Crews on mountain building sites and power lines need to move single loads of up to 200 kg where no vehicle can follow. A helicopter is too dear for a few lifts a day. They need an electric heavy-lift multirotor drone on landing skids that travels in a small trailer and is made ready by two people.

The cargo is slung from one point, and rests on the ground at take-off and landing. Full loads are short lifts. The drone works outdoors, in dust and light rain.

Three things are given:
- Propellers: 1,450 mm across, in both hands, each held by six M6 screws on a 41 mm circle with a 10 mm centre bore.
- Supply: two 100 V flight packs of 32.5 kg, each able to give 900 A. Each hangs from a shoe 84 mm wide and 12 mm thick, with an 8 mm pin hole.
- Rotor speed: at most 2,700 rpm.

The maker is a small machining and welding shop building 20 a year. It can't pay for any part's tool above 1,000 euros.

| Target | Limit |
|---|---|
| Cargo | 200 kg |
| Peak lift | at least 1.4 times take-off weight |
| One pack lost | hover continues at full cargo |
| Mass without packs and propellers | at most 105 kg |
| Packed for the trailer, packs and propellers off | 1.4 x 1.4 x 1.0 m |
| Width over turning propellers | at most 4.2 m |
| Clear height under the cargo point | at least 450 mm |
| From packed to flight shape, propellers not counted | 15 minutes, one hand key |
| Parts and labour, without packs and propellers | at most 25,000 euros |

The designer's answer:

**What has to be lifted**

I count 200 kg of cargo, 72 kg of packs and propellers, and the aircraft. Its specified mass is 78 kg. Counted piece by piece it comes nearer 87 kg, plus 7 kg of leads, so I size for the heavier sum: 366 kg, or 3,590 N. The gear carries less in normal use, because the cargo is on the ground at touchdown: 166 kg, or 407 N a leg.

**Eight propellers inside 4.2 m**

Six propellers side by side need a motor circle of at least 2,900 mm with their tips touching, so 4,350 mm over the tips. That misses the limit. Four arms with two propellers each, one above and one below, fit on a motor diagonal of only 2,300 mm. Neighbouring pods then stand 1,626 mm apart, which leaves 176 mm between tips, and the whole is 3,750 mm across. The lower propeller works in the upper one's wash and loses some lift. I accept that for the width.

**Torque at each rotor**

I take 22.5 N of lift from a pair for each N m on each of its motors, an estimate for the thrust stand to confirm. Hover needs 3,590 / 4 = 898 N a pod, so 39.9 N m. A geared motor could be smaller, but adds eight gearboxes to lubricate and seal. I choose direct drive with a bought frameless kit, 144 mm across the stator, rated 40 N m and 65 N m at the peak. The peak gives 1,460 N a pod, 1.63 times the weight.

The shop turns and mills the housings from aluminium. Two 6004 bearings carry each rotor. The lower one takes the thrust, held by a shoulder and a circlip. The upper one floats in a steel liner against a wave washer. The propeller's screws clamp its hub to the bell, so torque goes from magnets to propeller without passing through the shaft.

**Arms that fold sideways**

Arms that come off would break a 420 A connection at every trip. Arms that fold down, on a pivot 58 mm below the tube, would leave the motors' rims 40 mm above the ground (630 - 510 - 80) and lift badly by hand. So each arm swings level about an upright pivot, 640 mm out and 58 mm beside the tube, with its leads connected.

In flight the pivot does no work. Two square flanges meet, and four M6 screws hold them. At the peak the joint bends with 1,460 N x 0.51 m = 745 N m. The two lower screws work 73 mm from the upper edge, so each takes 5.1 kN, half of a 10 kN preload. That takes about 12 N m, so the key must be torque-limiting. They run in steel inserts, because they are undone at every trip. A spring catch holds the open arm while they go in.

The arms are carbon tube, 65 mm outside and 60 inside. Where the tube leaves its root collar, 748 mm from the motors, it bends with 1,092 N m over 7,390 mm³: 148 MPa. Its locating holes lie inside the clamped sockets, and a proof load must test them.

**A body of two plates**

At the roots the moment is 1,460 N x 0.827 m = 1,207 N m. One plate 96 mm wide would have to be over 17 mm thick to bear it at 250 MPa. Two plates 80 mm apart carry it as a pull and a push of 15 kN. Two 8 mm pins in each plate take 7.5 kN each, which is 236 MPa on a 4 mm plate. That is too close to the yield of 6061, so the plates and root mounts are 7075. The hinges and motor mounts are 7075 too. Milled 6061 frames keep the plates apart. Pockets between the arms' load paths save mass.

A moulded carbon shell might be lighter, but its mould breaks the tool limit. The plates are laser-cut and then pocketed on a router.

**Height: trailer against cargo**

The upper hubs stand 134 mm above the arms and the cargo eye hangs 147 mm below them. With the arms 688 mm up, the hubs reach 822 mm and the eye clears the ground by 540 mm. The back-up battery's plug stands up on its leads to 888 mm, which is the packed height.

The gear is straight stainless 304 tube, mitred or coped at its joints and welded. Bent hoops would need formers. Legs lean 22 degrees for an 830 mm track, and a brace ties each pair 290 mm above the ground. I check the legs at the full 366 kg, 2.2 times the normal standing load, on ground where the skids slide: 898 N x 111 mm = 100 N m at the brace. Over 1,155 mm³ that is 86 MPa, plus 5 MPa of compression.

The track lets the arms be opened in any order. Without packs, and with both arms of one side swung out, I estimate the centre of mass 650 mm up and 211 mm aside. On a 604 mm track the drone would tip at only 8 degrees. On this one it stands to a slope of (415 - 211) / 650, or 17 degrees, about the same as lengthwise.

Two milled beams join the legs to the body. They also carry the cargo beam and the channel rails for the packs.

**Current, leads and stopping**

Torque follows the square of speed, so hover runs near 2,120 rpm and takes about 71 kW at the shafts, or 790 A at 90 per cent efficiency. Each pack has its own 900 A contactor and fuse, so either can carry the hover alone at sea level. The peak is about 147 kW at the shafts. I allow 1,680 A for it, at a slightly lower efficiency: 420 A an arm, behind a 450 A fuse.

Each arm has two 50 mm² leads inside its tubes. They cross the folded hinge in a free loop of about 51 mm radius or more, over four lead diameters. Slit rubber bungs grip them where they enter and leave the arm. A radio stop opens both contactors. These latch, so a lost link changes nothing in flight.

Printed nylon fences stand round the live parts. At 40 a year they don't repay a mould.

**Assembly and service**

The gear is welded first, then takes its beams and rails. The bottom plate gets roots, walls and insulators and is set on the beams. Covers, busbars, contactors and fuses follow from above, then the inner arms, then the top plate. Outer arms are built complete, with motors and controllers, and each hangs on one pivot screw and one power plug, so a damaged arm is changed as a unit. The lid comes off by six wing screws. Under it, a hatch with four screws opens over the body's fuses.

**Check against the brief**

- Cargo 200 kg: the eye is rated 340 kg. Lift is to be tested: it isn't shown while hover's 39.9 of the rated 40 N m rests on an estimate.
- Peak lift: 1.63 times the weight at sea level by calculation; to be tested. At 2,700 rpm lift falls with air density, so above about 1,500 m the target is missed. The buyer must name the highest site; beyond 1,500 m the aircraft must be lighter.
- One pack lost: 790 A through bought parts rated 900 A, by calculation at sea level. At 2,000 m it's about 870 A, too close on an estimated efficiency, and must be worked out for the highest site. The 26 x 4 mm copper bars carry 7.6 A/mm² at 790 A and heat up; to be tested, and thickened if too hot.
- Mass: met by estimate, 78 kg specified and about 94 kg by the heavier count with leads; to be weighed.
- Packed size: met. Measured along and across the skids, the catch tips reach 600 mm from the middle, so it is 1.20 x 1.20 x 0.89 m.
- Width over propellers: met, 3.75 m.
- Clear height: met, 540 mm under the eye.
- Rotor speed: 2,700 rpm is the drive's limit; met once the speed controllers are set to it.
- Making ready: sixteen M6 screws with one 5 mm key; time to be tested.
- Dust and light rain: bearings are sealed, windings only varnished; to be tested. The body's open walls and vented fences let spray at bare 100 V copper; shields aren't in the model yet.
- Cost: not costed; quotes and shop hours must be summed. Straight tube, laser-cut plates, printed covers and bought motor kits serve it, and none needs a mould or die.

The weak spots stay open, and the lost motor's cure is still to be proved. Hover at full cargo uses all the rated torque, so such lifts must be short. If one motor fails then, its partner's peak of about 730 N can't hold the pod's 898 N. The gear has no springs, so touchdown must be gentle, about 0.3 m/s; the legs' load at that speed must be worked out. Without packs, and with both arms of one side out, it tips at about 17 degrees. To leave room for a push or a gust, I allow making ready on slopes of up to 10 degrees; steeper ground must be levelled first. The buyer must say whether the sites allow it.

**A motor lost aloft**

When a motor fails, the flight controller holds its pod and the opposite one at about 650 N each and lands at once; the other two then carry (3,590 - 2 x 650) / 2 = 1,145 N each, within their 1,460 N at sea level. The opposite pod also lifts with one motor only, the one on the lost motor's level, which turns against the lost motor's partner. Each of these two gives 65 x 650 / 730 = 58 N m, so their torques cancel. All six motors then run above their rated 40 N m, at 58 and 51, so how long they bear it must be worked out first.

Steering and motor heat must be tested on a tether, with one motor cut at full cargo. Until then the drone isn't released.

design.py (build123d, millimetres) builds the pieces and their assembly, and ends with product, the parts list, where each made piece names the folder of its shop programs. Part 1 of 3:

FILE: design.py
"""Heavy-lift coaxial X8 drone with four folding arms, on welded skids; propellers and flight packs are off."""
import math
from collections import namedtuple
from functools import cache

from build123d import *


# ---- Layout. The arms lie along x and y; the body's own x runs to the nose, between arms 4 and 1.
ARM_Z, HEADING = 688, -45
FACE_R, ARM_L, PIVOT_Y = 640, 510, 58  # centre to flange face, face to motor axis, tube axis to pivot
FOLD = (154, 146.5, 152, 142)
FOLD_MOST = (155.5, 146.5, 155.5, 146.5)  # where a controller meets the body's wall
TUBE_D, TUBE_BORE, SOCKET_D, WAY_D = 65, 60, 65.1, 56
TUBE_START = 225
BAND_X, BAND_W = (98, 214), 83

# ---- Landing gear
GEAR_D, BRACE_D, GEAR_WALL, WELD_GAP = 30, 25, 1.5, 0.1
SKID_X, SKID_Y, TIP_L, TIP_ANGLE = 402, 415, 118, 26
LEG_X, LEG_LEAN, BRACE_Z = 210, 22, 290
LEG_WALL, LEG_EAR, BRACE_EAR, VENT_D, DRAIN_X = 2, 5, 8.5, 4, 380
PAD_W, PAD_L, PAD_T, PAD_HOLE = 56, 70, 4, (20, 27)
BEAM_L, BEAM_H, BEAM_FLOOR, BEAM_R = 430, 38, 3, 7
BEAM_POCKETS = ((10, 53, 48), (67, 121, 48), (135, 211, 30))  # from, to, width
BEAM_SCREW_X, BEAM_SCREW_Y = 21.5, (60, 180)
PACK_SCREW_Y = (60, 128)  # each flight pack slides in between two rails on a shoe 84 wide and 12 thick, and is pinned
RAIL_L, RAIL_W, RAIL_WALL, RAIL_HOLE_Y, RAIL_PIN_X = 520, 20, 2, 11, 250
CARGO_W, CARGO_H, CARGO_EAR, CARGO_SCREW, CARGO_WINDOWS = 30, 44, 12, 14, ((24, 92), (100, 168))

# ---- Body
PLATE_T, GAP = 4, 80
TAB_R, TAB_W, EDGE_R, NOSE_Y, PLATE_CORNER = 354, 96, 328, 180, 4
WALL_T, WALL_RAIL, WALL_POST, WINDOW_R, WALL_INSET = 8, 10, 12, 6, 2
Frame = namedtuple("Frame", "length end posts screws cover_holes")
SIDE_WALL = Frame(384, 12, (-88, 88), (-150, -45, 45, 150), (-170, -110, 0, 110, 170))
END_WALL = Frame(200, 12, (), (-76, 0, 76), (-30, 30))
CHEEK_WALL = Frame(126, 12, (), (-25, 25), (-45, 0, 45))
RIB = Frame(182, 16, (0,), (-83, 83), ())
CHEEK_MID, RIB_MID, RIB_Y = 110, 215, 50
ROOT_R, ROOT_W, ROOT_COLLAR, ROOT_SCREW_X, ROOT_SCREW_Y = 352, 90, 50, (-14, -44), 37
ROOT_T, ROOT_HOLE, ROOT_PIN_D, ROOT_PIN_L = 54, 6.4, 8, 20  # two pins in each plate bear the arm's moment, 15 kN, in shear
ROOT_LUG_L, ROOT_LUG_Y, ROOT_CLAMP_X, ROOT_CLAMP_Y, ROOT_BOLT_X, ROOT_SLIT_X = 26, 49, (31, 44), 44.5, 26, 42
CLAMP_R, CLAMP_T, CLAMP_GAP, CLAMP_SCREW_Y = 245, 16, 0.5, 39
LID_L, LID_W, LID_CUT, LID_T, POST_D, POST_H = 380, 300, 48, 2, 10, 42
LID_POSTS = ((-180, 0), (-80, -128), (80, -128), (180, 0), (80, 128), (-80, 128))
WING_ANGLES = (45, 65, 90, 145, 35, 45)
SHELF_AT, SHELF_L, SHELF_W, SHELF_T, SHELF_H, SHELF_POST = (265, 12), 92, 108, 2, 30, (39, 30)
BATTERY_AT, FOAM_T = (262, 12), 1.5
GROMMET_D, GROMMET_R = 25, 160
HATCH_L, HATCH_W, HATCH_R, HATCH_LAP, HATCH_T, HATCH_SCREW, HATCH_SLOT = 160, 196, 25, 6, 2, (78, 96), 5  # over the fuses, under the lid
BAY_WINDOW, BAY_CORNER = ((50, 140), (150, 240)), 12  # lighten the bottom plate between the ribs
TOP_SKIN, BOTTOM_SKIN, POCKET_R, WEB_W = 1.5, 2, 7, 10  # pockets in the plates' undersides, between the arms' load paths
END_BAY, END_WEBS_X, END_WEB_Y = ((188, 104), (262, 178), (342, 98)), (226, 265, 304), 44
FLOOR_BAY_X = 282  # under the bottom plate they begin beyond the receptacles

# ---- Ribbed, slit sleeve of the roots, hinges and mounts
SLEEVE_D, SPINE_W, SPINE_R = 72, 18, 38
SPINE_BLEND = 8.5
SLIT_W, SAW_D, SAW_OUT = 1.5, 80, 62
LUG_TOP, LUG_SCREW_Z, LEAD_IN, EDGE = 52, 45.5, 0.5, 0.3
LOCATING_HOLE, BUNG_T, BUNG_SQUEEZE, BUNG_SLIT = 5.1, 10, 1, 1

# ---- Fold hinge
FLANGE_W, FLANGE_T, FLANGE_CUT, LOCK_Y = 80, 18, 4, 33
SLEEVE_L, SOCKET_X, HINGE_LUG_L, HINGE_CLAMP_X, HINGE_BOLT_X, HINGE_SLIT_X = 95, 20, 20, (80, 90), 50, 56
FLUTE_X, FLUTE_W, FLUTE_DEEP, FLUTE_R = (30, 70), 12, 1.5, 3.5
KNUCKLE_R, KNUCKLE_HEEL, KNUCKLE_FOOT, KNUCKLE_H, FORK_GAP, FORK_H, HEAD_D, HEAD_SINK = 13, 4, 48, 30, 32.1, 66, 17, 5.5
PIVOT_D, WAY_EDGE = 10, 1
INSERT_D, INSERT_L = 8, 12  # steel threads for the lock screws
BUSH_D, BUSH_BORE, BUSH_L, BUSH_FLANGE_D, BUSH_FLANGE_T = 12, 10.06, 14, 18, 1  # the bore closes by about 0.03 when pressed in
CATCH_W, CATCH_T, CATCH_TAIL, CATCH_NOSE, CATCH_PIN_X, CATCH_LIFT = 16, 0.8, 58, 11.5, 6, 4
CATCH_LIP, CATCH_ANGLE, CATCH_EYE, CATCH_PLAY = 10, 45, 4.4, 0.5  # 8 of room for a fingertip, and play for the arm's sag
NOTCH_W = CATCH_W + 0.4

# ---- Pod
MOUNT_X, MOUNT_CORNER, SEAT_D, SEAT_Z, SPIGOT_D = 48, 20, 92, 50, 50
COLLAR_X, MOUNT_LUG_L, MOUNT_CLAMP_X, MOUNT_BOLT_X, MOUNT_SLIT_X = -128, 28, (-121, -107), -96, -90
MOUNT_SOCKET_X, MOUNT_SCREW = -50, (24, 29)
MOUNT_WINDOW_X, MOUNT_WINDOW_H, MOUNT_WINDOW_R = (-42, 24), 48, 8.5  # behind the controller plates
REGISTER_ROOF_Z = 31  # the lower motor's register is blind, so that rain in the cable way runs out at the end
ESC_X, ESC_L, ESC_W, ESC_H, ESC_FOOT_L, ESC_FOOT_T, ESC_SCREW = -8, 142, 68, 47, 160, 6, (75, 27)
ESC_PLATE_T, FIN_PITCH, FIN_COUNT, FIN_DEEP, ESC_SEAM, ESC_LIGHT = 4, 4.5, 22, 16, 0.6, (32, 5)
WRAP_X, WRAP_W = -172, 24

# ---- Motor: z from the seat on the mount
MOTOR_D, RING_BORE, RING_Z = 160, 153, (17.5, 62)
BASE_R, BASE_RIM, BASE_CONE_Z, BASE_FLOOR_Z, BASE_TOP_Z, SPIGOT_H = 76, 5, 11, 12, 16.5, 6
BASE_SCREW_R, BASE_HUB_R, BASE_POCKET_R, BASE_POCKET_Z, BASE_RIB, BASE_SPOKE = 35, 26, 44, 7, 5, 12
BASE_FOOT_R, BASE_CONE_R, BASE_RELIEF, BASE_DRAIN_R, BASE_DRAIN_D = 40, 50, 1.5, 42, 3  # each pocket drains over the mount's seat
STATOR_D, STATOR_BORE, STACK_Z, SHOULDER_R, SLOTS, POLES = 144, 96, (17.5, 53.5), 51, 36, 42
SHRINK, KEY_ANGLE, KEY_DEEP = 0.08, 30, 8  # the stator's fit, and the pin that keys it
SHAFT_D, BEARING_D, BEARING_W, BEARING_Z, LAND_D, LAND_H, HOLLOW_D = 20, 42, 12, (0, 50), 37, 4, 43  # 6004
GROOVE_W = 1.85  # for the circlip that locates the lower bearing
LINER_D, LINER_SHRINK, LINER_LIP = 46, 0.06, 1.5  # steel seat in which the upper bearing floats, tight to 120 C
WAVE_D, WAVE_BORE, WAVE_T, WAVE_H = 41.6, 35, 0.5, 2  # 4 high when free: preloads both bearings with 75 N
SPACER_D, SHAFT_HEAD_T, SHAFT_END_Z, RETAINER_T, PRESS = 26, 3, 0.5, 7, 0.04
BELL_LIP_R, BELL_LIP_Z, BELL_ROOF_Z, BELL_RIM_Z, SPOKE_END_Z, BELL_TOP_Z = 70.5, 54.5, (60.5, 64), 63.5, 65.5, 76
BELL_HUB_R, SPOKES, SPOKE_W, BELL_WINDOW_R, RIM_SCREW_Z = 27, 6, 16, 5.5, 57.7
HUB_D, HUB_T, HUB_SCREW_R, HUB_HOLE_R, HUB_SINK_D, HUB_SINK, SCALLOP_R, SCALLOP_DEEP = 53, 8, 20.5, 11.5, 8, 4.4, 4.5, 1.2

# ---- Electrics, in the body's frame
# The nose pack's current runs along PLUS_Y from its inlet through sensor, contactor, link and main fuse to the plus busbar,
# and back along MINUS_Y; the tail's is the same, turned half round.
PLUS_Y, MINUS_Y, INLET_X, CONTACTOR_PITCH, MAIN_FUSE_PITCH, FUSE_X = -14, 28, 257, 124, 56, 17
BUS_T, BUS_Z, STRAP_W, PLUS_BAR, MINUS_BAR, MINUS_WINDOW = 4, (-15, 5), 26, (54, 160), (116, 104), (66, 60)
ARM_FUSE_PITCH, MINUS_LUG, MINUS_LUG_ANGLE, TAP_AT, TAP_RISER_Y = 51, (50, 41), 12, {"black": (34, 44), "red": (0, 40)}, 90
INLET_L, INLET_W, INLET_FLANGE, INLET_SCREW, INLET_BOSS, INLET_SHROUD = 70, 28, (36, 96, 4), (12, 42), 5, 30
PILLAR_D, INSULATOR_D, SPRING_WASHER_T, SENSOR_D, SENSOR_H = 20, 25, 2, 36, 16
CONTACTOR_SIZE, CONTACTOR_EAR, EAR_T = (70, 48, 70), (41, 19), 4.5  # the screws of contactors and covers end short of the gear beams
COVER_W, COVER_END, COVER_SIDE, COVER_BAY, COVER_WALL, COVER_GAP = 90, 278, 106, (140, 44), 2, 0.5
COVER_EAR, COVER_EARS, COVER_HOLE, COVER_VENTS, COVER_NOTCH, NOTCH_Z = 7, ((20, 113), (210, 52)), 20, range(120, 181, 12), 4, 22
LEAD_D, BRANCH_D, SIGNAL_D, LEAD_Z, BRANCH_Y, SIGNAL_Y = 12, 9, 5, 11, 10.5, 20  # 50 and 25 mm2; their places in the tubes
SPLICE_X, SPLICE_L, BRANCH_FUSE_X, BRANCH_FUSE_L = -48, 30, 6, 42  # in the pod's frame
PLUG_AT, PLUG_SIZE, PLUG_OUT = (3, -3), (46, 23, 72), 30  # in the mouth of each inner hinge
LOOP_Y, LOOP_Z = -17, {"red": -12, "black": 3, "signal": 13}  # the leads enter an outer hinge one above the other, on the side far from the pivot
LOOP_END = 26  # degrees at each end of their loop that keep to that half of the hinge
ABREAST_X, LEAD_BEND_R, SIGNAL_BEND_R = (160, 200), 240, 24  # in the outer tube they lie side by side again
BOARD_AT, BOARD_L, BOARD_W, BOARD_R, BOARD_T, BOARD_LIFT, BOARD_HOLE = (-130, 0), 84, 160, 3, 1.6, 6, (37, 75)
PLUGS = {"J1": (36, -10), "J2": (36, 28), "J3": (36, -52), "J4": (36, 45), "J5": (-36, 20), "J6": (20, 73), "J7": (-20, 73), "J8": (-20, -73),
         "J9": (20, -73), "J10": (36, 8), "J11": (36, -35), "J12": (-36, -20), "J13": (0, 73), "J14": (0, -73)}
TRAY_X, TRAY_L, TRAY_W, TRAY_T, TRAY_HOLE, DAMPER_H = 122, 64, 90, 2, (26, 38), 10
SWITCH_AT, RTK_AT, STOP_AT, MODULE_Y = (265, 105), (158, -72), (158, 72), 125
PUCK_AT, RTK_AERIAL_AT, LINK_AERIAL_AT, BUZZER_AT, STATUS_AT = (57, 215), (-40, -207), (25, 215), (-191, -174), (305, -12)

# ---- Circlip DIN 472, 42
CIRCLIP_T = 1.75  # ring thickness
CIRCLIP_LUG = 5.9  # height of the lugs, across the ring
CIRCLIP_B = 4.1  # ring's width opposite the gap
CIRCLIP_HOLE = 2.5  # plier holes
CIRCLIP_GROOVE = 44.5  # groove diameter
CIRCLIP_GAP = 7.1  # gap between the lugs, fitted

# ---- Ball lock pin of a flight pack
PACK_PIN_D = 8  # pin diameter
PACK_PIN_GRIP = 20  # grip length, shoulder to balls
PACK_PIN_TIP = 8  # length past the grip
PACK_PIN_BALL = 3  # ball diameter
PACK_PIN_OVER = 9.5  # across the balls, locked
PACK_PIN_SHOULDER = 12  # shoulder diameter
PACK_PIN_ST = 2.5  # shoulder thickness
PACK_PIN_HL = 40  # handle length
PACK_PIN_HW = 15  # handle width
PACK_PIN_HH = 15  # handle height
PACK_PIN_BUTTON = 8  # button diameter
PACK_PIN_TRAVEL = 3  # button travel

# ---- Worked out
DECK = GAP / 2 + PLATE_T
PAD_Z = ARM_Z - DECK - BEAM_H - PAD_T
LEAN = math.radians(LEG_LEAN)
LEG_L = (PAD_Z - GEAR_D / 2) / math.cos(LEAN)
PAD_Y = SKID_Y - LEG_L * math.sin(LEAN)
BRACE_Y = SKID_Y - (BRACE_Z - GEAR_D / 2) * math.tan(LEAN)
SIDE_Y, END_X = (EDGE_R + TAB_W / 2) / math.sqrt(2), (EDGE_R + NOSE_Y) / math.sqrt(2)
CLAMP_H = (GAP - CLAMP_GAP) / 2
CONTACTOR_X, LINK_X = INLET_X - CONTACTOR_PITCH / 2, (FUSE_X + MAIN_FUSE_PITCH, INLET_X - CONTACTOR_PITCH)
INLET_Y, ARM_FUSE_Y, FUSE_Z = (PLUS_Y + MINUS_Y) / 2, FUSE_X + ARM_FUSE_PITCH, BUS_Z[1] + BUS_T
PITCH = {3: 0.5, 4: 0.7, 5: 0.8, 6: 1, 8: 1.25, 12: 1.75}
CORE = {3: 2.5, 4: 3.3, 5: 4.2, 6: 5, 8: 6.8, 12: 10.2}
CLEAR = {3: 3.4, 4: 4.5, 5: 5.5, 6: 6.6, 8: 9}
SINK = {3: 6.8, 4: 9}
UP, DOWN = (0, 0, 1), (0, 0, -1)
BOTH = (-1, 1)
BELOW, ABOVE = (Align.CENTER, Align.CENTER, Align.MAX), (Align.CENTER, Align.CENTER, Align.MIN)


def polar(radius, angle):
    return radius * math.cos(math.radians(angle)), radius * math.sin(math.radians(angle))


def circle_of(radius, count, start=0):
    return [polar(radius, start + 360 / count * i) for i in range(count)]


def corners(x, y):
    return [(sx * x, sy * y) for sx in BOTH for sy in BOTH]


def on_arm(k, x, y):
    """A point given along and across arm k, in the body's frame."""
    (ax, ay), (bx, by) = polar(x, 90 * k - HEADING), polar(y, 90 * k - HEADING + 90)
    return ax + bx, ay + by


def shifted(points, by):
    return [(x + by[0], y + by[1]) for x, y in points]


def both_ends(*points):
    """Points at the nose, then their like at the tail."""
    return [(s * x, s * y) for s in (1, -1) for x, y in points]


def in_quarters(x, y):
    """A point and its mirror images, in the order of the arms."""
    return [(x, y), (-x, y), (-x, -y), (x, -y)]


def facing(at, way):
    """A place whose z points along way."""
    return Plane(at, z_dir=way).location


def facing_flat(at, z, way):
    """A level place whose x points along way."""
    return Plane((*at, z), x_dir=(*way, 0), z_dir=UP).location


# ---------------------------------------------------------------- Holes
Bore = namedtuple("Bore", "at along d depth thread sink reamed", defaults=(0, 0, False))


def tapped(at, along, d, thread, through=False):
    return Bore(at, along, d, thread if through else thread + 3 * PITCH[d], thread)


def drill(bores):
    """Takes the holes out of the part that is being built."""
    tools = []
    for b in bores:
        mouth = Plane(b.at, z_dir=b.along)
        tools.append(Solid.make_cylinder(b.d / 2, b.thread or b.depth, mouth))
        if b.thread and b.depth > b.thread:
            tools.append(Solid.make_cylinder(CORE[b.d] / 2, b.depth, mouth))
        if b.sink:
            tools.append(Solid.make_cone(b.sink / 2, b.d / 2, (b.sink - b.d) / 2, mouth))
    add(tools, mode=Mode.SUBTRACT)


def turned(points):
    """Half a section, as (radius, z), ready to revolve."""
    with BuildSketch(Plane.XZ) as half:
        Polygon(*points, align=None)
    return half.sketch


def sector(inner, outer, spoke, corner, angle):
    """The six rooms between six spokes."""
    with BuildSketch() as room:
        Circle(outer)
        Circle(inner, mode=Mode.SUBTRACT)
        apex = spoke / 2 / math.sin(math.pi / SPOKES)
        Polygon((apex, 0), *shifted([polar(2 * outer, s * 180 / SPOKES) for s in BOTH], (apex, 0)), align=None, mode=Mode.INTERSECT)
        if corner:
            fillet(room.vertices(), corner)
    return Sketch([room.face().rotate(Axis.Z, angle + 360 / SPOKES * i) for i in range(SPOKES)])


# ---------------------------------------------------------------- Landing gear
def tube_section(d, wall, x):
    with BuildSketch(Plane.YZ.offset(x)) as ring:
        Circle(d / 2)
        Circle(d / 2 - wall, mode=Mode.SUBTRACT)
    return ring.sketch


def mitre(x, angle):
    """A saw cut through the axis at x, which moves on by tan(angle) for each millimetre of y."""
    return Plane((x, 0, 0), z_dir=(*polar(1, -angle), 0))


SKID_BORES = [Bore((s * DRAIN_X, -GEAR_D / 2, 0), (0, 1, 0), VENT_D, 4) for s in BOTH]  # drains
BRACE_BORES = [Bore((0, -BRACE_D / 2, 0), (0, 1, 0), VENT_D, 4)]  # vent for welding
PAD_BORES = [Bore((x, y, PAD_T), DOWN, CLEAR[6], PAD_T) for x, y in corners(*PAD_HOLE)] + [Bore((0, 0, PAD_T), DOWN, 12, PAD_T)]


@cache
def make_skid():
    with BuildPart() as skid:
        extrude(tube_section(GEAR_D, GEAR_WALL, 0), SKID_X + GEAR_D, both=True)
        split(bisect_by=mitre(SKID_X, -TIP_ANGLE / 2), keep=Keep.BOTTOM)
        split(bisect_by=mitre(-SKID_X, TIP_ANGLE / 2), keep=Keep.TOP)
        drill(SKID_BORES)
    return skid.part


@cache
def make_skid_tip():
    with BuildPart() as tip:
        extrude(tube_section(GEAR_D, GEAR_WALL, -GEAR_D), TIP_L + GEAR_D)
        split(bisect_by=mitre(0, TIP_ANGLE / 2), keep=Keep.TOP)
    return tip.part


@cache
def make_leg():
    with BuildPart() as leg:
        extrude(tube_section(GEAR_D, LEG_WALL, LEG_EAR), LEG_L + GEAR_D)
        split(bisect_by=mitre(LEG_L, -LEG_LEAN), keep=Keep.BOTTOM)
        Cylinder(GEAR_D / 2 + WELD_GAP, 2 * GEAR_D, mode=Mode.SUBTRACT)
    return leg.part


@cache
def make_brace():
    with BuildPart() as brace:
        extrude(tube_section(BRACE_D, GEAR_WALL, 0), BRACE_Y, both=True)
        ear = BRACE_Y - BRACE_EAR
        split(bisect_by=mitre(ear, -LEG_LEAN), keep=Keep.BOTTOM)
        split(bisect_by=mitre(-ear, LEG_LEAN), keep=Keep.TOP)
        with Locations(*[facing((s * BRACE_Y, 0, 0), (*polar(1, 90 + s * LEG_LEAN), 0)) for s in BOTH]):
            Cylinder(GEAR_D / 2 + WELD_GAP, 2 * GEAR_D, mode=Mode.SUBTRACT)
        drill(BRACE_BORES)
    return brace.part


@cache
def make_leg_plate():
    with BuildPart() as plate:
        with BuildSketch():
            RectangleRounded(PAD_W, PAD_L, 5)
        extrude(amount=PAD_T)
        drill(PAD_BORES)
    return plate.part


BEAM_TOP = [p for y in BEAM_SCREW_Y for p in corners(BEAM_SCREW_X, y)]
BEAM_UNDER = [p for s in BOTH for p in shifted(corners(*PAD_HOLE), (0, s * PAD_Y))]
BEAM_RAILS = [(0, s * y) for s in BOTH for y in PACK_SCREW_Y]
BEAM_BORES = ([tapped((x, y, BEAM_H), DOWN, 6, 14) for x, y in BEAM_TOP] + [tapped((x, y, 0), UP, 6, 14) for x, y in BEAM_UNDER + BEAM_RAILS]
              + [tapped((s * CARGO_SCREW, 0, 0), UP, 8, 18) for s in BOTH])


@cache
def make_gear_beam():
    with BuildPart() as beam:
        Box(PAD_W, BEAM_L, BEAM_H, align=ABOVE)
        with BuildSketch(Plane.XY.offset(BEAM_FLOOR)):
            for start, end, width in BEAM_POCKETS:
                with Locations(*[(0, s * (start + end) / 2) for s in BOTH]):
                    RectangleRounded(width, end - start, BEAM_R)
        extrude(amount=BEAM_H, mode=Mode.SUBTRACT)
        drill(BEAM_BORES)
    return beam.part


RAIL_BORES = [Bore((s * x, -side * RAIL_W / 2, RAIL_HOLE_Y), (0, side, 0), d, RAIL_WALL) for s in BOTH
              for x, side, d in ((LEG_X, 1, CLEAR[6]), (LEG_X, -1, 11), *((RAIL_PIN_X, side, PACK_PIN_D + 0.1) for side in BOTH))]


@cache
def make_pack_rail():
    """A channel along x, lying on its back; its screws pass through one flange to clamp the other"""
    with BuildPart() as rail:
        with BuildSketch(Plane.YZ):
            Rectangle(RAIL_W, RAIL_W, align=(Align.CENTER, Align.MIN))
            with Locations((0, RAIL_WALL)):
                Rectangle(RAIL_W - 2 * RAIL_WALL, RAIL_W, align=(Align.CENTER, Align.MIN), mode=Mode.SUBTRACT)
        extrude(amount=RAIL_L / 2, both=True)
        drill(RAIL_BORES)
    return rail.part


CARGO_ENDS = [s * LEG_X + t * CARGO_SCREW for s in BOTH for t in BOTH]
CARGO_BORES = [Bore((x, 0, 0), (0, 1, 0), CLEAR[8], CARGO_EAR) for x in CARGO_ENDS] + [tapped((0, 0, 0), (0, 1, 0), 12, 24)]


@cache
def make_cargo_beam():
    """Lies on its side, with y up"""
    with BuildPart() as beam:
        with BuildSketch() as side:
            Rectangle(2 * LEG_X + PAD_W, CARGO_EAR, align=(Align.CENTER, Align.MIN))
            Rectangle(2 * (LEG_X - PAD_W / 2 - BEAM_R - 1), CARGO_H, align=(Align.CENTER, Align.MIN))
            fillet([v for v in side.vertices() if v.Y > 0 and abs(v.X) < LEG_X], BEAM_R)
            for start, end in CARGO_WINDOWS:
                with Locations(*[(s * (start + end) / 2, CARGO_H / 2) for s in BOTH]):
                    RectangleRounded(end - start, CARGO_H - 14, 2 * BEAM_R, mode=Mode.SUBTRACT)
        extrude(amount=CARGO_W / 2, both=True)
        drill(CARGO_BORES)
    return beam.part


# ---------------------------------------------------------------- Body
def edge_place(point, angle):
    """A wall stands on its long edge: its x runs along the plate, its y is up."""
    return Pos(*point) * Rot(0, 0, angle) * Rot(90, 0, 0)


WALL_MID = WALL_INSET + WALL_T / 2
WALLS = {
    "Side wall": (SIDE_WALL, [edge_place((0, s * (SIDE_Y - WALL_MID)), 0) for s in BOTH]),
    "End wall": (END_WALL, [edge_place((s * (END_X - WALL_MID), 0), 90) for s in BOTH]),
    "Cheek wall": (CHEEK_WALL, [edge_place(on_arm(k, EDGE_R - WALL_MID, CHEEK_MID * (1 if k % 2 else -1)), 90 * k - HEADING + 90) for k in range(4)]),
    "Rib": (RIB, [edge_place(on_arm(k, RIB_MID, s * RIB_Y), 90 * k - HEADING) for k in range(4) for s in BOTH]),
}
WALL_SCREWS = [tuple((place * Pos(x, 0, 0)).position)[:2] for frame, places in WALLS.values() for place in places for x in frame.screws]
ROOT_SCREWS = [on_arm(k, ROOT_R + x, s * ROOT_SCREW_Y) for k in range(4) for x in ROOT_SCREW_X for s in BOTH]
CLAMP_SCREWS = [on_arm(k, CLAMP_R, s * CLAMP_SCREW_Y) for k in range(4) for s in BOTH]
BEAM_SCREWS = [p for s in BOTH for p in shifted(BEAM_TOP, (s * LEG_X, 0))]
ROOT_PIN_X = sum(ROOT_SCREW_X) / 2
ROOT_PINS = [on_arm(k, ROOT_R + ROOT_PIN_X, s * ROOT_SCREW_Y) for k in range(4) for s in BOTH]
PLUS_BOLTS, LINK_BOLTS = in_quarters(FUSE_X, ARM_FUSE_Y) + both_ends((FUSE_X, PLUS_Y)), both_ends(*[(x, PLUS_Y) for x in LINK_X])
PLUS_LUGS, MINUS_LUGS = in_quarters(ARM_FUSE_Y, ARM_FUSE_Y), in_quarters(*MINUS_LUG)
INSULATORS = PLUS_BOLTS + LINK_BOLTS + PLUS_LUGS
INLETS, COVER_SCREWS = both_ends((INLET_X, INLET_Y)), both_ends(*[(x, s * y) for x, y in COVER_EARS for s in BOTH])
INLET_SCREWS = both_ends(*shifted(corners(*INLET_SCREW), INLETS[0]))
CONTACTOR_SCREWS = both_ends(*shifted(both_ends((CONTACTOR_EAR[0], -CONTACTOR_EAR[1])), (CONTACTOR_X, PLUS_Y)))
GROMMETS, HATCH_SCREWS = [on_arm(k, GROMMET_R, 0) for k in range(4)], corners(*HATCH_SCREW)
SHELF_POSTS, BOARD_POSTS, DAMPERS = shifted(corners(*SHELF_POST), SHELF_AT), shifted(corners(*BOARD_HOLE), BOARD_AT), shifted(corners(*TRAY_HOLE), (TRAY_X, 0))
AERIALS = [PUCK_AT, RTK_AERIAL_AT, LINK_AERIAL_AT, BUZZER_AT]


def through_plate(points, d, t=PLATE_T, tap=False):
    return [Bore((x, y, t), DOWN, d, t, t * tap) for x, y in points]


SHARED_BORES = (through_plate(WALL_SCREWS, CLEAR[5]) + through_plate(ROOT_SCREWS, ROOT_HOLE) + through_plate(ROOT_PINS, ROOT_PIN_D)
                + through_plate(CLAMP_SCREWS, CLEAR[6]))
BOTTOM_BORES = (SHARED_BORES + through_plate(BEAM_SCREWS, CLEAR[6]) + through_plate(INSULATORS + MINUS_LUGS, CLEAR[8])
                + through_plate(INLET_SCREWS + COVER_SCREWS + CONTACTOR_SCREWS, 4, tap=True) + through_plate([SWITCH_AT], 12.5))
TOP_BORES = (SHARED_BORES + through_plate(GROMMETS, GROMMET_D) + through_plate(LID_POSTS, CLEAR[4]) + through_plate(AERIALS + HATCH_SCREWS, 4, tap=True)
             + through_plate(SHELF_POSTS + BOARD_POSTS + DAMPERS, 3, tap=True))


def plate_outline():
    """Four tabs for the arms, straight sides, and a bay at nose and tail."""
    points = []
    for k in range(4):
        half = TAB_W / 2
        points += [on_arm(k, x, y) for x, y in ((EDGE_R, -half), (TAB_R, -half), (TAB_R, half), (EDGE_R, half))]
        if k % 2:
            points += [on_arm(k, EDGE_R, NOSE_Y), on_arm(k, NOSE_Y, EDGE_R)]
    with BuildSketch() as outline:
        Polygon(*points, align=None)
        fillet(outline.vertices(), PLATE_CORNER)
    return outline.sketch


def end_pockets(start, webs=()):
    """The bays at nose and tail from x = start outward, parted by webs."""
    with BuildSketch() as pockets:
        Polygon(*[(x, -y) for x, y in END_BAY], *END_BAY[::-1], align=None)
        Rectangle(2 * start, 2 * SIDE_Y, mode=Mode.SUBTRACT)
        with Locations(*[(0, s * END_WEB_Y) for s in BOTH]):
            Rectangle(2 * END_X, WEB_W, mode=Mode.SUBTRACT)
        for x in webs:
            with Locations((x, 0)):
                Rectangle(WEB_W, 2 * SIDE_Y, mode=Mode.SUBTRACT)
        fillet(pockets.vertices(), POCKET_R)
        mirror(about=Plane.YZ)
    return pockets.sketch


@cache
def make_bottom_plate():
    with BuildPart() as plate:
        extrude(plate_outline(), PLATE_T)
        with BuildSketch() as windows:
            Polygon(*BAY_WINDOW, *[(-x, y) for x, y in BAY_WINDOW[::-1]], align=None)
            fillet(windows.vertices(), BAY_CORNER)
            mirror(about=Plane.XZ)
            with Locations(*INLETS):
                SlotOverall(INLET_L + 0.5, INLET_W + 0.5, rotation=90)
        extrude(amount=PLATE_T, mode=Mode.SUBTRACT)
        extrude(end_pockets(FLOOR_BAY_X), PLATE_T - BOTTOM_SKIN, dir=UP, mode=Mode.SUBTRACT)
        drill(BOTTOM_BORES)
    return plate.part


@cache
def make_top_plate():
    with BuildPart() as plate:
        extrude(plate_outline(), PLATE_T)
        with BuildSketch():
            RectangleRounded(HATCH_L, HATCH_W, HATCH_R)
        extrude(amount=PLATE_T, mode=Mode.SUBTRACT)
        extrude(end_pockets(END_BAY[0][0], END_WEBS_X), PLATE_T - TOP_SKIN, dir=UP, mode=Mode.SUBTRACT)
        drill(TOP_BORES)
    return plate.part


def frame_bores(frame):
    bores = [tapped((x, s * GAP / 2, 0), (0, -s, 0), 5, WALL_RAIL, abs(x) < frame.length / 2 - frame.end) for x in frame.screws for s in BOTH]
    return bores + [Bore((x, s * (GAP - WALL_RAIL) / 2, WALL_T / 2), DOWN, 3, WALL_T) for x in frame.cover_holes for s in BOTH]


def make_frame(frame):
    """An open wall: two rails, with posts between its windows."""
    stops = [frame.end - frame.length / 2, *(x + s * WALL_POST / 2 for x in frame.posts for s in BOTH), frame.length / 2 - frame.end]
    with BuildPart() as wall:
        with BuildSketch():
            Rectangle(frame.length, GAP)
            for start, end in zip(stops[::2], stops[1::2]):
                with Locations(((start + end) / 2, 0)):
                    RectangleRounded(end - start, GAP - 2 * WALL_RAIL, WINDOW_R, mode=Mode.SUBTRACT)
        extrude(amount=WALL_T / 2, both=True)
        drill(frame_bores(frame))
    return wall.part


@cache
def make_side_wall():
    return make_frame(SIDE_WALL)


@cache
def make_end_wall():
    return make_frame(END_WALL)


@cache
def make_cheek_wall():
    return make_frame(CHEEK_WALL)


@cache
def make_rib():
    return make_frame(RIB)


LOWER_CLAMP_BORES = [tapped((s * CLAMP_SCREW_Y, y, 0), (0, way, 0), 6, 17, True)._replace(depth=CLAMP_H / 2 + 1)
                     for s in BOTH for y, way in ((CLAMP_GAP / 2, 1), (GAP / 2, -1))]
UPPER_CLAMP_BORES = [Bore((s * CLAMP_SCREW_Y, GAP / 2, 0), (0, -1, 0), CLEAR[6], CLAMP_H) for s in BOTH]


def make_clamp_half(bores):
    with BuildPart() as half:
        with BuildSketch():
            with Locations((0, CLAMP_GAP / 2)):
                Rectangle(ROOT_W, CLAMP_H, align=(Align.CENTER, Align.MIN))
            Circle(TUBE_D / 2, mode=Mode.SUBTRACT)
        extrude(amount=CLAMP_T / 2, both=True)
        drill(bores)
    return half.part


@cache
def make_lower_clamp():
    return make_clamp_half(LOWER_CLAMP_BORES)


@cache
def make_upper_clamp():
    return make_clamp_half(UPPER_CLAMP_BORES)


LID_BORES = through_plate(LID_POSTS, CLEAR[4], LID_T)
SHELF_BORES = through_plate(corners(*SHELF_POST), CLEAR[3], SHELF_T)
TRAY_BORES = through_plate(corners(*TRAY_HOLE), CLEAR[3], TRAY_T)
HATCH_BORES = through_plate(HATCH_SCREWS, CLEAR[4], HATCH_T)
POST_BORES = [tapped((0, 0, 0), UP, 4, 10), tapped((0, 0, POST_H), DOWN, 4, 10)]


@cache
def make_lid():
    with BuildPart() as lid:
        with BuildSketch() as outline:
            Rectangle(LID_L, LID_W)
            chamfer(outline.vertices(), LID_CUT)
            fillet(outline.vertices(), PLATE_CORNER)
        extrude(amount=LID_T)
        drill(LID_BORES)
    return lid.part


@cache
def make_fuse_hatch():
    """Its slots are open, so that it lifts off the taps' leads"""
    with BuildPart() as hatch:
        with BuildSketch():
            RectangleRounded(HATCH_L + 2 * HATCH_LAP, HATCH_W + 2 * HATCH_LAP, HATCH_LAP)
            with Locations(*both_ends(*[(x, HATCH_W / 2 + HATCH_LAP) for x, y in TAP_AT.values()])):
                SlotCenterToCenter(2 * (HATCH_W / 2 + HATCH_LAP - TAP_RISER_Y), HATCH_SLOT, rotation=90, mode=Mode.SUBTRACT)
        extrude(amount=HATCH_T)
        drill(HATCH_BORES)
    return hatch.part


@cache
def make_lid_post():
    with BuildPart() as post:
        Cylinder(POST_D / 2, POST_H, align=ABOVE)
        chamfer(post.edges().filter_by(GeomType.CIRCLE), LEAD_IN)
        drill(POST_BORES)
    return post.part


@cache
def make_battery_shelf():
    with BuildPart() as shelf:
        with BuildSketch():
            RectangleRounded(SHELF_L, SHELF_W, 10)
            with Locations(*corners(24, 28)):  # slots for straps
                SlotOverall(30, 3, rotation=90, mode=Mode.SUBTRACT)
        extrude(amount=SHELF_T)
        drill(SHELF_BORES)
    return shelf.part


@cache
def make_controller_tray():
    with BuildPart() as tray:
        with BuildSketch():
            RectangleRounded(TRAY_L, TRAY_W, 6)
        extrude(amount=TRAY_T)
        drill(TRAY_BORES)
    return tray.part


# ---------------------------------------------------------------- Arms: x along the tube, z up
def sleeve_section(x, wide=SPINE_R, high=SPINE_R):
    """A round sleeve with four spines; a longer pair of spines makes the clamp lugs."""
    with BuildSketch(Plane.YZ.offset(x)) as section:
        Circle(SLEEVE_D / 2)
        Rectangle(2 * SLEEVE_D, SPINE_W)
        Rectangle(SPINE_W, 2 * SLEEVE_D)
        fillet([v for v in section.vertices() if math.hypot(v.X, v.Y) < SPINE_R], SPINE_BLEND)
        Rectangle(2 * wide, 2 * high, mode=Mode.INTERSECT)
    return section.sketch


def saw_slits(plane, stop, run):
    """The two tracks of a slitting saw that comes from the mouth, run beyond the stop."""
    with BuildSketch(plane) as tracks:
        with Locations(*[(stop + run / 2, s * SAW_OUT) for s in BOTH]):
            SlotCenterToCenter(abs(run), SAW_D)
    return tracks.sketch


def socket_section(mouth, floor, end=None):
    """The tube's socket with its lead-in; with an end, the cable way runs on to there."""
    way, r = math.copysign(1, floor - mouth), SOCKET_D / 2
    points = [(mouth, 0), (mouth, r + LEAD_IN), (mouth + way * LEAD_IN, r), (floor, r)]
    points += [(floor, 0)] if end is None else [(floor, WAY_D / 2), (end, WAY_D / 2), (end, 0)]
    with BuildSketch() as half:
        Polygon(*points, align=None)
    return half.sketch


def locating_bores(x, along):
    """Two screws, face to face, reach into close holes in the tube and leave its bore free for the leads."""
    return [tapped((x, -s * SPINE_R * along[1], -s * SPINE_R * along[2]), tuple(s * v for v in along), 5, 6, True) for s in BOTH]


def lug_bores(xs):
    return [Bore((x, -SPINE_W / 2, s * LUG_SCREW_Z), (0, 1, 0), CLEAR[4], SPINE_W) for x in xs for s in BOTH]


ROOT_CLAMPS = [(x, s * ROOT_CLAMP_Y) for x in ROOT_CLAMP_X for s in BOTH]
ROOT_BORES = ([tapped((x, s * ROOT_SCREW_Y, t * GAP / 2), (0, 0, -t), 6, 14) for x in ROOT_SCREW_X for s, t in corners(1, 1)]
              + [Bore((ROOT_PIN_X, s * ROOT_SCREW_Y, t * GAP / 2), (0, 0, -t), ROOT_PIN_D, ROOT_PIN_L - PLATE_T + 2) for s, t in corners(1, 1)]
              + locating_bores(ROOT_BOLT_X, UP) + [Bore((x, y, SPINE_W / 2), DOWN, CLEAR[4], SPINE_W) for x, y in ROOT_CLAMPS])


@cache
def make_root_mount():
    with BuildPart() as root:
        Box(ROOT_T, ROOT_W, GAP, align=(Align.MAX, Align.CENTER, Align.CENTER))
        extrude(sleeve_section(0), ROOT_COLLAR)
        extrude(sleeve_section(ROOT_COLLAR - ROOT_LUG_L, wide=ROOT_LUG_Y), ROOT_LUG_L)
        revolve(socket_section(ROOT_COLLAR, -ROOT_T), Axis.X, mode=Mode.SUBTRACT)
        extrude(saw_slits(Plane.XY, ROOT_SLIT_X, SAW_D), SLIT_W / 2, both=True, mode=Mode.SUBTRACT)
        drill(ROOT_BORES)
    return root.part


HINGE_BORES = locating_bores(HINGE_BOLT_X, (0, 1, 0)) + lug_bores(HINGE_CLAMP_X)
INNER_HINGE_BORES = (HINGE_BORES + [Bore((0, y, z), (1, 0, 0), CLEAR[6], FLANGE_T) for y, z in corners(LOCK_Y, LOCK_Y)]
                     + [Bore((0, PIVOT_Y, -FORK_H / 2), UP, PIVOT_D, FORK_H, reamed=True),
                        Bore((CATCH_PIN_X, -SPINE_R, 0), (0, 1, 0), 4, SPINE_R - WAY_D / 2 + 1)])
OUTER_HINGE_BORES = (HINGE_BORES + [tapped((0, y, z), (1, 0, 0), INSERT_D, FLANGE_T, True) for y, z in corners(LOCK_Y, LOCK_Y)]
                     + [Bore((0, PIVOT_Y, -KNUCKLE_H / 2), UP, BUSH_D, KNUCKLE_H, reamed=True)])


def knuckle_outline():
    """Round about the pivot, with a square heel toward the joint's face."""
    side, heel = FLANGE_W / 2, PIVOT_Y - KNUCKLE_R
    with BuildSketch() as outline:
        with BuildLine() as edge:
            reach = math.hypot(FLANGE_T, PIVOT_Y - KNUCKLE_FOOT)
            touch = math.degrees(math.acos(KNUCKLE_R / reach) - math.atan2(PIVOT_Y - KNUCKLE_FOOT, FLANGE_T))
            Polyline((KNUCKLE_HEEL - KNUCKLE_R, heel), (0, heel), (0, side), (FLANGE_T, side), (FLANGE_T, KNUCKLE_FOOT), *shifted([polar(KNUCKLE_R, touch)], (0, PIVOT_Y)))
            CenterArc((0, PIVOT_Y), KNUCKLE_R, touch, 180 - touch)
            Line((-KNUCKLE_R, PIVOT_Y), (-KNUCKLE_R, heel + KNUCKLE_HEEL))
            CenterArc((KNUCKLE_HEEL - KNUCKLE_R, heel + KNUCKLE_HEEL), KNUCKLE_HEEL, 180, 90)
        make_face()
    return outline.sketch


@cache
def hinge_half():
    """Flange and clamp sleeve; the joint's face is at x = 0 and the pivot on the +y side."""
    with BuildPart() as half:
        with BuildSketch(Plane.YZ) as flange:
            Rectangle(FLANGE_W, FLANGE_W)
            chamfer(flange.vertices(), FLANGE_CUT)
        extrude(amount=FLANGE_T)
        extrude(sleeve_section(0), SLEEVE_L)
        extrude(sleeve_section(SLEEVE_L - HINGE_LUG_L, high=LUG_TOP), HINGE_LUG_L)
        revolve(socket_section(SLEEVE_L, SOCKET_X, 0), Axis.X, mode=Mode.SUBTRACT)
        chamfer([e for e in half.edges().filter_by(GeomType.CIRCLE).group_by(Axis.X)[0] if abs(e.radius - WAY_D / 2) < 0.1], WAY_EDGE)  # spares the leads
        for s in BOTH:
            with BuildSketch(Plane.XY.offset(s * SPINE_R)), Locations((sum(FLUTE_X) / 2, 0)):
                RectangleRounded(FLUTE_X[1] - FLUTE_X[0], FLUTE_W, FLUTE_R)
            extrude(amount=-s * FLUTE_DEEP, mode=Mode.SUBTRACT)
        extrude(saw_slits(Plane.XZ, HINGE_SLIT_X, SAW_D), SLIT_W / 2, both=True, mode=Mode.SUBTRACT)
        with Locations((0, -SPINE_R, 0)):  # notch for the catch
            Box(FLANGE_T, FLANGE_T, NOTCH_W, align=(Align.MIN, Align.MAX, Align.CENTER), mode=Mode.SUBTRACT)
    return half.part


@cache
def make_inner_hinge():
    """Fitted upside down, so that the sunk head of the pivot is on top."""
    with BuildPart() as hinge:
        add(hinge_half())
        for z in (FORK_GAP / 2, -FORK_H / 2):
            extrude(Pos(0, 0, z) * knuckle_outline(), (FORK_H - FORK_GAP) / 2, dir=UP)
        with Locations((0, PIVOT_Y, -FORK_H / 2)):
            Cylinder(HEAD_D / 2, HEAD_SINK, align=ABOVE, mode=Mode.SUBTRACT)
        drill(INNER_HINGE_BORES)
    return hinge.part


@cache
def make_outer_hinge():
    with BuildPart() as hinge:
        add(hinge_half())
        extrude(knuckle_outline(), KNUCKLE_H / 2, both=True)
        drill(OUTER_HINGE_BORES)
    return hinge.part


CATCH_BEND_R = 4 * CATCH_T
CATCH_EYE_X = -CATCH_PIN_X - CATCH_PLAY / 2


@cache
def make_catch():
    """A leaf whose eye drops over a pin on the inner flange; its lip leads it on, and a finger lifts it."""
    centre = (-CATCH_NOSE, CATCH_T + CATCH_BEND_R)
    on_bend = lambda r, angle: shifted([polar(r, -90 - angle)], centre)[0]
    outer, inner, lip = CATCH_BEND_R + CATCH_T, CATCH_BEND_R, polar(CATCH_LIP, 180 - CATCH_ANGLE)
    with BuildPart() as catch:
        with BuildSketch(Plane.XZ):
            with BuildLine():
                Polyline(on_bend(outer, 0), (CATCH_TAIL, 0), (CATCH_TAIL, CATCH_T), on_bend(inner, 0))
                ends = [on_bend(r, CATCH_ANGLE) for r in (inner, outer)]
                Polyline(ends[0], *shifted(ends, lip), ends[1])
                for r in (inner, outer):
                    CenterArc(centre, r, -90, -CATCH_ANGLE)
            make_face()
        extrude(amount=CATCH_W / 2, both=True)
        with BuildSketch():
            with Locations((HINGE_BOLT_X, 0)):
                Circle(CLEAR[5] / 2)
            with Locations((CATCH_EYE_X, 0)):
                SlotCenterToCenter(CATCH_PLAY, CATCH_EYE)
        extrude(amount=CATCH_T, mode=Mode.SUBTRACT)
    return catch.part


def make_bush(outside, bore, length, edge=EDGE):
    with BuildPart() as bush:
        Cylinder(outside / 2, length, align=ABOVE)
        if edge:
            chamfer(bush.edges().filter_by(GeomType.CIRCLE), edge)
        Cylinder(bore / 2, length, align=ABOVE, mode=Mode.SUBTRACT)
    return bush.part


BUSH_PROFILE = [((BUSH_D + PRESS) / 2 - EDGE, -BUSH_L), ((BUSH_D + PRESS) / 2, 1 - BUSH_L), ((BUSH_D + PRESS) / 2, 0), (BUSH_FLANGE_D / 2, 0), (BUSH_FLANGE_D / 2, BUSH_FLANGE_T)]


@cache
def make_pivot_bush():
    with BuildPart() as bush:
        revolve(turned([(BUSH_BORE / 2, -BUSH_L), *BUSH_PROFILE, (BUSH_BORE / 2, BUSH_FLANGE_T)]), Axis.Z)
    return bush.part


BUNG_HOLES = [((0, LEAD_Z), LEAD_D), ((0, -LEAD_Z), LEAD_D), ((SIGNAL_Y, 0), SIGNAL_D)]


@cache
def make_lead_bung():
    """Rubber, slit to go over the leads; squeezed into a tube's end, it grips them and keeps rain out"""
    with BuildPart() as bung:
        with BuildSketch():
            Circle((TUBE_BORE + BUNG_SQUEEZE) / 2)
            for (x, y), d in BUNG_HOLES:
                with Locations(Location((x, y), math.degrees(math.atan2(y, x)))):
                    Circle(d / 2, mode=Mode.SUBTRACT)
                    Rectangle(TUBE_BORE, BUNG_SLIT, align=(Align.MIN, Align.CENTER), mode=Mode.SUBTRACT)
        extrude(amount=BUNG_T)
    return bung.part


MOTOR_SCREWS = circle_of(BASE_SCREW_R, SPOKES)
MOUNT_BORES = (locating_bores(MOUNT_BOLT_X, (0, 1, 0)) + lug_bores(MOUNT_CLAMP_X)
               + [tapped((x, y, s * SEAT_Z), (0, 0, -s), 6, 15) for x, y in MOTOR_SCREWS for s in BOTH]
               + [tapped((x, s * SPINE_R, z), (0, -s, 0), 4, 9) for x, z in corners(*MOUNT_SCREW) for s in BOTH])


@cache
def make_motor_mount():
    with BuildPart() as mount:
        with BuildSketch() as block:
            Rectangle(2 * MOUNT_X, 2 * SPINE_R)
            fillet(block.vertices().group_by(Axis.X)[-1], MOUNT_CORNER)
        extrude(amount=SPINE_R, both=True)
        with Locations(*[(0, 0, s * (SEAT_Z + SPINE_R) / 2) for s in BOTH]):
            Cylinder(SEAT_D / 2, SEAT_Z - SPINE_R)
        extrude(sleeve_section(COLLAR_X), -MOUNT_X - COLLAR_X)
        extrude(sleeve_section(COLLAR_X, high=LUG_TOP), MOUNT_LUG_L)
        revolve(socket_section(COLLAR_X, MOUNT_SOCKET_X, MOUNT_X), Axis.X, mode=Mode.SUBTRACT)
        Cylinder(SPIGOT_D / 2, SEAT_Z, align=ABOVE, mode=Mode.SUBTRACT)
        with Locations((0, 0, -REGISTER_ROOF_Z)):
            Cylinder(SPIGOT_D / 2, SEAT_Z - REGISTER_ROOF_Z, align=BELOW, mode=Mode.SUBTRACT)
        with BuildSketch(Plane.XZ), Locations((sum(MOUNT_WINDOW_X) / 2, 0)):
            RectangleRounded(MOUNT_WINDOW_X[1] - MOUNT_WINDOW_X[0], MOUNT_WINDOW_H, MOUNT_WINDOW_R)
        extrude(amount=SPINE_R, both=True, mode=Mode.SUBTRACT)
        extrude(saw_slits(Plane.XZ, MOUNT_SLIT_X, -SAW_D), SLIT_W / 2, both=True, mode=Mode.SUBTRACT)
        drill(MOUNT_BORES)
    return mount.part


ESC_SCREWS = shifted(corners(*ESC_SCREW), (ESC_X, 0))
ESC_PLATE_BORES = (through_plate(ESC_SCREWS, 4, ESC_PLATE_T, tap=True)
                   + [Bore((x, y, ESC_PLATE_T), DOWN, CLEAR[4], ESC_PLATE_T, sink=SINK[4]) for x, y in corners(*MOUNT_SCREW)])


@cache
def make_controller_plate():
    with BuildPart() as plate:
        with BuildSketch() as outline:
            with Locations((ESC_X, 0)):
                Rectangle(ESC_FOOT_L, ESC_W + 4)
            chamfer(outline.vertices(), 5)
            with Locations((ESC_X - 41, 0), (0, 0)):  # lightening
                RectangleRounded(36, 40, 8, mode=Mode.SUBTRACT)
        extrude(amount=ESC_PLATE_T)
        drill(ESC_PLATE_BORES)
    return plate.part


# ---------------------------------------------------------------- Motors
BEARING_TOP = BEARING_Z[1] + BEARING_W
LINER_Z = BEARING_Z[1] - WAVE_H - LINER_LIP

BASE_BORES = ([Bore((x, y, BASE_POCKET_Z), DOWN, CLEAR[6], BASE_POCKET_Z) for x, y in MOTOR_SCREWS]
              + [Bore((x, y, BASE_POCKET_Z), DOWN, BASE_DRAIN_D, BASE_POCKET_Z - BASE_RELIEF) for x, y in circle_of(BASE_DRAIN_R, SPOKES)])
SPIGOT_R, CARRIER_R = SPIGOT_D / 2 - 0.025, (STATOR_BORE + SHRINK) / 2
KEY_BORE = Bore((*polar(CARRIER_R, KEY_ANGLE), sum(STACK_Z) / 2), (*polar(-1, KEY_ANGLE), 0), 4, KEY_DEEP)
SEAT_BORE, LINER_BORE, JOURNAL_D = BEARING_D - 0.02, BEARING_D + 0.02, SHAFT_D + 0.01  # N7, H7 and k5
BASE_UNDERSIDE = [(SPIGOT_R - LEAD_IN, -SPIGOT_H), (SPIGOT_R, LEAD_IN - SPIGOT_H), (SPIGOT_R, 0), (BASE_FOOT_R, 0), (BASE_FOOT_R, BASE_RELIEF),
                  (BASE_CONE_R, BASE_RELIEF), (BASE_R, BASE_CONE_Z)]
BASE_HOLLOW = [(LINER_D / 2 + LEAD_IN, BEARING_TOP), (LINER_D / 2, BEARING_TOP - LEAD_IN), (LINER_D / 2, LINER_Z), (HOLLOW_D / 2, LINER_Z),
               (HOLLOW_D / 2, BEARING_W + LAND_H), (LAND_D / 2, BEARING_W + LAND_H), (LAND_D / 2, BEARING_W)]


@cache
def make_motor_base():
    seat = SEAT_BORE / 2
    with BuildPart() as base:
        revolve(turned([
            (seat + LEAD_IN, -SPIGOT_H), *BASE_UNDERSIDE, (BASE_R, BASE_TOP_Z), (BASE_R - BASE_RIM, BASE_TOP_Z), (BASE_R - BASE_RIM, BASE_FLOOR_Z),
            (SHOULDER_R, BASE_FLOOR_Z), (SHOULDER_R, STACK_Z[0]), (CARRIER_R, STACK_Z[0]), (CARRIER_R, STACK_Z[1] - LEAD_IN),
            (CARRIER_R - LEAD_IN, STACK_Z[1]), (BASE_HUB_R, STACK_Z[1]), (BASE_HUB_R, BEARING_TOP), *BASE_HOLLOW, (seat, BEARING_W),
            (seat, LEAD_IN - SPIGOT_H)]), Axis.Z)
        Cylinder(CIRCLIP_GROOVE / 2, GROOVE_W, align=BELOW, mode=Mode.SUBTRACT)
        extrude(Pos(0, 0, BASE_POCKET_Z) * sector(BASE_HUB_R + 0.5, BASE_POCKET_R, BASE_RIB, 6.5, 0), BEARING_TOP, dir=UP, mode=Mode.SUBTRACT)
        extrude(sector(SHOULDER_R + 1, BASE_R - BASE_RIM - 1, BASE_SPOKE, 6.5, 30), BASE_TOP_Z, dir=UP, mode=Mode.SUBTRACT)
        drill([*BASE_BORES, KEY_BORE])
    return base.part


LINER_R = (LINER_D + LINER_SHRINK) / 2
LINER_OUTSIDE = [(LINER_R - EDGE, LINER_Z), (LINER_R, LINER_Z + 1), (LINER_R, BEARING_TOP)]
LINER_INSIDE = [(LINER_BORE / 2 + LEAD_IN, BEARING_TOP), (LINER_BORE / 2, BEARING_TOP - LEAD_IN), (LINER_BORE / 2, LINER_Z + LINER_LIP),
                (WAVE_BORE / 2, LINER_Z + LINER_LIP), (WAVE_BORE / 2, LINER_Z)]


@cache
def make_bearing_liner():
    with BuildPart() as liner:
        revolve(turned(LINER_OUTSIDE + LINER_INSIDE), Axis.Z)
    return liner.part


HUB_SCREWS, PROP_SCREWS = circle_of(HUB_SCREW_R, SPOKES, 30), circle_of(HUB_SCREW_R, SPOKES)
RIM_WAYS = circle_of(1, SPOKES)
LIP_R, SHAFT_SEAT_Z, HEAD_ROOM_R = RING_BORE / 2 - 0.06, BELL_TOP_Z - SHAFT_HEAD_T, SPACER_D / 2 + 0.25
# The propeller's six M6 screws pass through the hub and clamp it to the bell with the six M4
BELL_BORES = ([tapped((x, y, BELL_TOP_Z), DOWN, d, BELL_TOP_Z - BELL_ROOF_Z[1], True) for d, ring in ((4, HUB_SCREWS), (6, PROP_SCREWS)) for x, y in ring]
              + [tapped((x * LIP_R, y * LIP_R, RIM_SCREW_Z), (-x, -y, 0), 3, LIP_R - BELL_LIP_R + 0.5, True) for x, y in RIM_WAYS])
RING_BORES = [Bore((x * MOTOR_D / 2, y * MOTOR_D / 2, RIM_SCREW_Z), (-x, -y, 0), CLEAR[3], 4, sink=SINK[3]) for x, y in RIM_WAYS]
HUB_BORES = ([Bore((x, y, HUB_T), DOWN, CLEAR[d], HUB_T) for d, ring in ((4, HUB_SCREWS), (6, PROP_SCREWS)) for x, y in ring]
             + [Bore((x, y, HUB_T), DOWN, 6, HUB_T) for x, y in circle_of(HUB_HOLE_R, SPOKES)] + [Bore((0, 0, HUB_T), DOWN, 10, HUB_T, reamed=True)])
SHAFT_BORES = [tapped((0, 0, SHAFT_END_Z), UP, 8, 20)]
PILOT_D, PILOT_H = 9.97, 3  # centres the hub


@cache
def make_motor_bell():
    outside = MOTOR_D / 2
    with BuildPart() as bell:
        revolve(turned([
            (SHAFT_D / 2, BELL_ROOF_Z[1]), (BASE_POCKET_R, BELL_ROOF_Z[1]), (BELL_LIP_R, BELL_ROOF_Z[0]), (BELL_LIP_R, BELL_LIP_Z),
            (LIP_R - LEAD_IN, BELL_LIP_Z), (LIP_R, BELL_LIP_Z + LEAD_IN), (LIP_R, RING_Z[1]), (outside, RING_Z[1]), (outside, SPOKE_END_Z),
            (BELL_HUB_R, BELL_TOP_Z), (HEAD_ROOM_R, BELL_TOP_Z), (HEAD_ROOM_R, SHAFT_SEAT_Z),
            (SHAFT_D / 2 + LEAD_IN, SHAFT_SEAT_Z), (SHAFT_D / 2, SHAFT_SEAT_Z - LEAD_IN)]), Axis.Z)
        extrude(sector(BELL_HUB_R + 1.5, BELL_LIP_R - 0.5, SPOKE_W, BELL_WINDOW_R, 0), BELL_TOP_Z, dir=UP, mode=Mode.SUBTRACT)
        extrude(Pos(0, 0, BELL_RIM_Z) * sector(BASE_POCKET_R, outside + 5, SPOKE_W, 0, 0), BELL_TOP_Z, dir=UP, mode=Mode.SUBTRACT)
        drill(BELL_BORES)
    return bell.part


@cache
def make_flux_ring():
    with BuildPart() as ring:
        add(Pos(0, 0, RING_Z[0]) * make_bush(MOTOR_D, RING_BORE, RING_Z[1] - RING_Z[0]))
        drill(RING_BORES)
    return ring.part


SHAFT_PROFILE = [
    (JOURNAL_D / 2 - LEAD_IN, SHAFT_END_Z), (JOURNAL_D / 2, SHAFT_END_Z + LEAD_IN), (JOURNAL_D / 2, BELL_ROOF_Z[1] - 1),
    ((SHAFT_D + PRESS) / 2, BELL_ROOF_Z[1]), ((SHAFT_D + PRESS) / 2, SHAFT_SEAT_Z), (SPACER_D / 2, SHAFT_SEAT_Z), (SPACER_D / 2, BELL_TOP_Z - 0.2),
    (PILOT_D / 2, BELL_TOP_Z - 0.2), (PILOT_D / 2, BELL_TOP_Z + PILOT_H - LEAD_IN), (PILOT_D / 2 - LEAD_IN, BELL_TOP_Z + PILOT_H)]


@cache
def make_motor_shaft():
    with BuildPart() as shaft:
        revolve(turned([(0, SHAFT_END_Z), *SHAFT_PROFILE, (0, BELL_TOP_Z + PILOT_H)]), Axis.Z)
        drill(SHAFT_BORES)
    return shaft.part


SPACER_BORE = 20.2


@cache
def make_bearing_spacer():
    return make_bush(SPACER_D, SPACER_BORE, BEARING_Z[1] - BEARING_W)


@cache
def make_bell_spacer():
    return make_bush(SPACER_D, SPACER_BORE, BELL_ROOF_Z[1] - BEARING_TOP)


@cache
def make_shaft_retainer():
    return make_bush(SPACER_D, CLEAR[8], RETAINER_T)


@cache
def make_propeller_hub():
    with BuildPart() as hub:
        with BuildSketch():
            Circle(HUB_D / 2)
            with PolarLocations(HUB_D / 2 + SCALLOP_R - SCALLOP_DEEP, 2 * SPOKES, 15):
                Circle(SCALLOP_R, mode=Mode.SUBTRACT)
        extrude(amount=HUB_T)
        with Locations(*[(x, y, HUB_T) for x, y in HUB_SCREWS]):
            Cylinder(HUB_SINK_D / 2, HUB_SINK, align=BELOW, mode=Mode.SUBTRACT)
        drill(HUB_BORES)
    return hub.part


# ---------------------------------------------------------------- Busbars and board
BUS_BORES = through_plate(PLUS_BOLTS, CLEAR[8], BUS_T) + through_plate(both_ends(TAP_AT["red"]), 4, BUS_T, tap=True)
MINUS_BORES = through_plate(MINUS_LUGS + both_ends((INLET_X, MINUS_Y)), CLEAR[8], BUS_T) + through_plate(both_ends(TAP_AT["black"]), 4, BUS_T, tap=True)


@cache
def make_busbar():
    """Plus."""
    with BuildPart() as bar:
        with BuildSketch():
            RectangleRounded(*PLUS_BAR, PLATE_CORNER)
        extrude(amount=BUS_T)
        drill(BUS_BORES)
    return bar.part


@cache
def make_minus_busbar():
    """A frame round the plus bar's insulators, with a tongue to each inlet."""
    reach = INLET_X + STRAP_W / 2
    with BuildPart() as bar:
        with BuildSketch() as outline:
            Rectangle(*MINUS_BAR)
            with Locations(*both_ends((reach / 2, MINUS_Y))):
                Rectangle(reach, STRAP_W)
            Rectangle(*MINUS_WINDOW, mode=Mode.SUBTRACT)
            fillet(outline.vertices(), PLATE_CORNER)
        extrude(amount=BUS_T)
        drill(MINUS_BORES)
    return bar.part


def strap(pitch, width, corner):
    """The outline of a flat conductor along x, with a hole for M8 at each end."""
    with BuildSketch() as outline:
        RectangleRounded(pitch + width - 2, width, corner)
        with GridLocations(pitch, 0, 2, 1):
            Circle(CLEAR[8] / 2, mode=Mode.SUBTRACT)
    return outline.sketch


@cache
def make_bus_link():
    with BuildPart() as link:
        extrude(strap(LINK_X[1] - LINK_X[0], STRAP_W, PLATE_CORNER), BUS_T)
    return link.part


@cache
def make_bus_pillar():
    return make_bush(PILLAR_D, CLEAR[8], FUSE_Z - BUS_Z[0])


Lug = namedtuple("Lug", "hole palm thick barrel neck reach")
CABLE_LUG, TAP_LUG, TAP_FUSE = Lug(8.4, 18, BUS_T, 12.5, 14, 36), Lug(4.3, 8, 1, 4, 7, 16), Lug(4.3, 8, 1, 9, 8, 38)
MINUS_ACROSS = -32  # where a minus lead leaves the cover, from its arm's axis
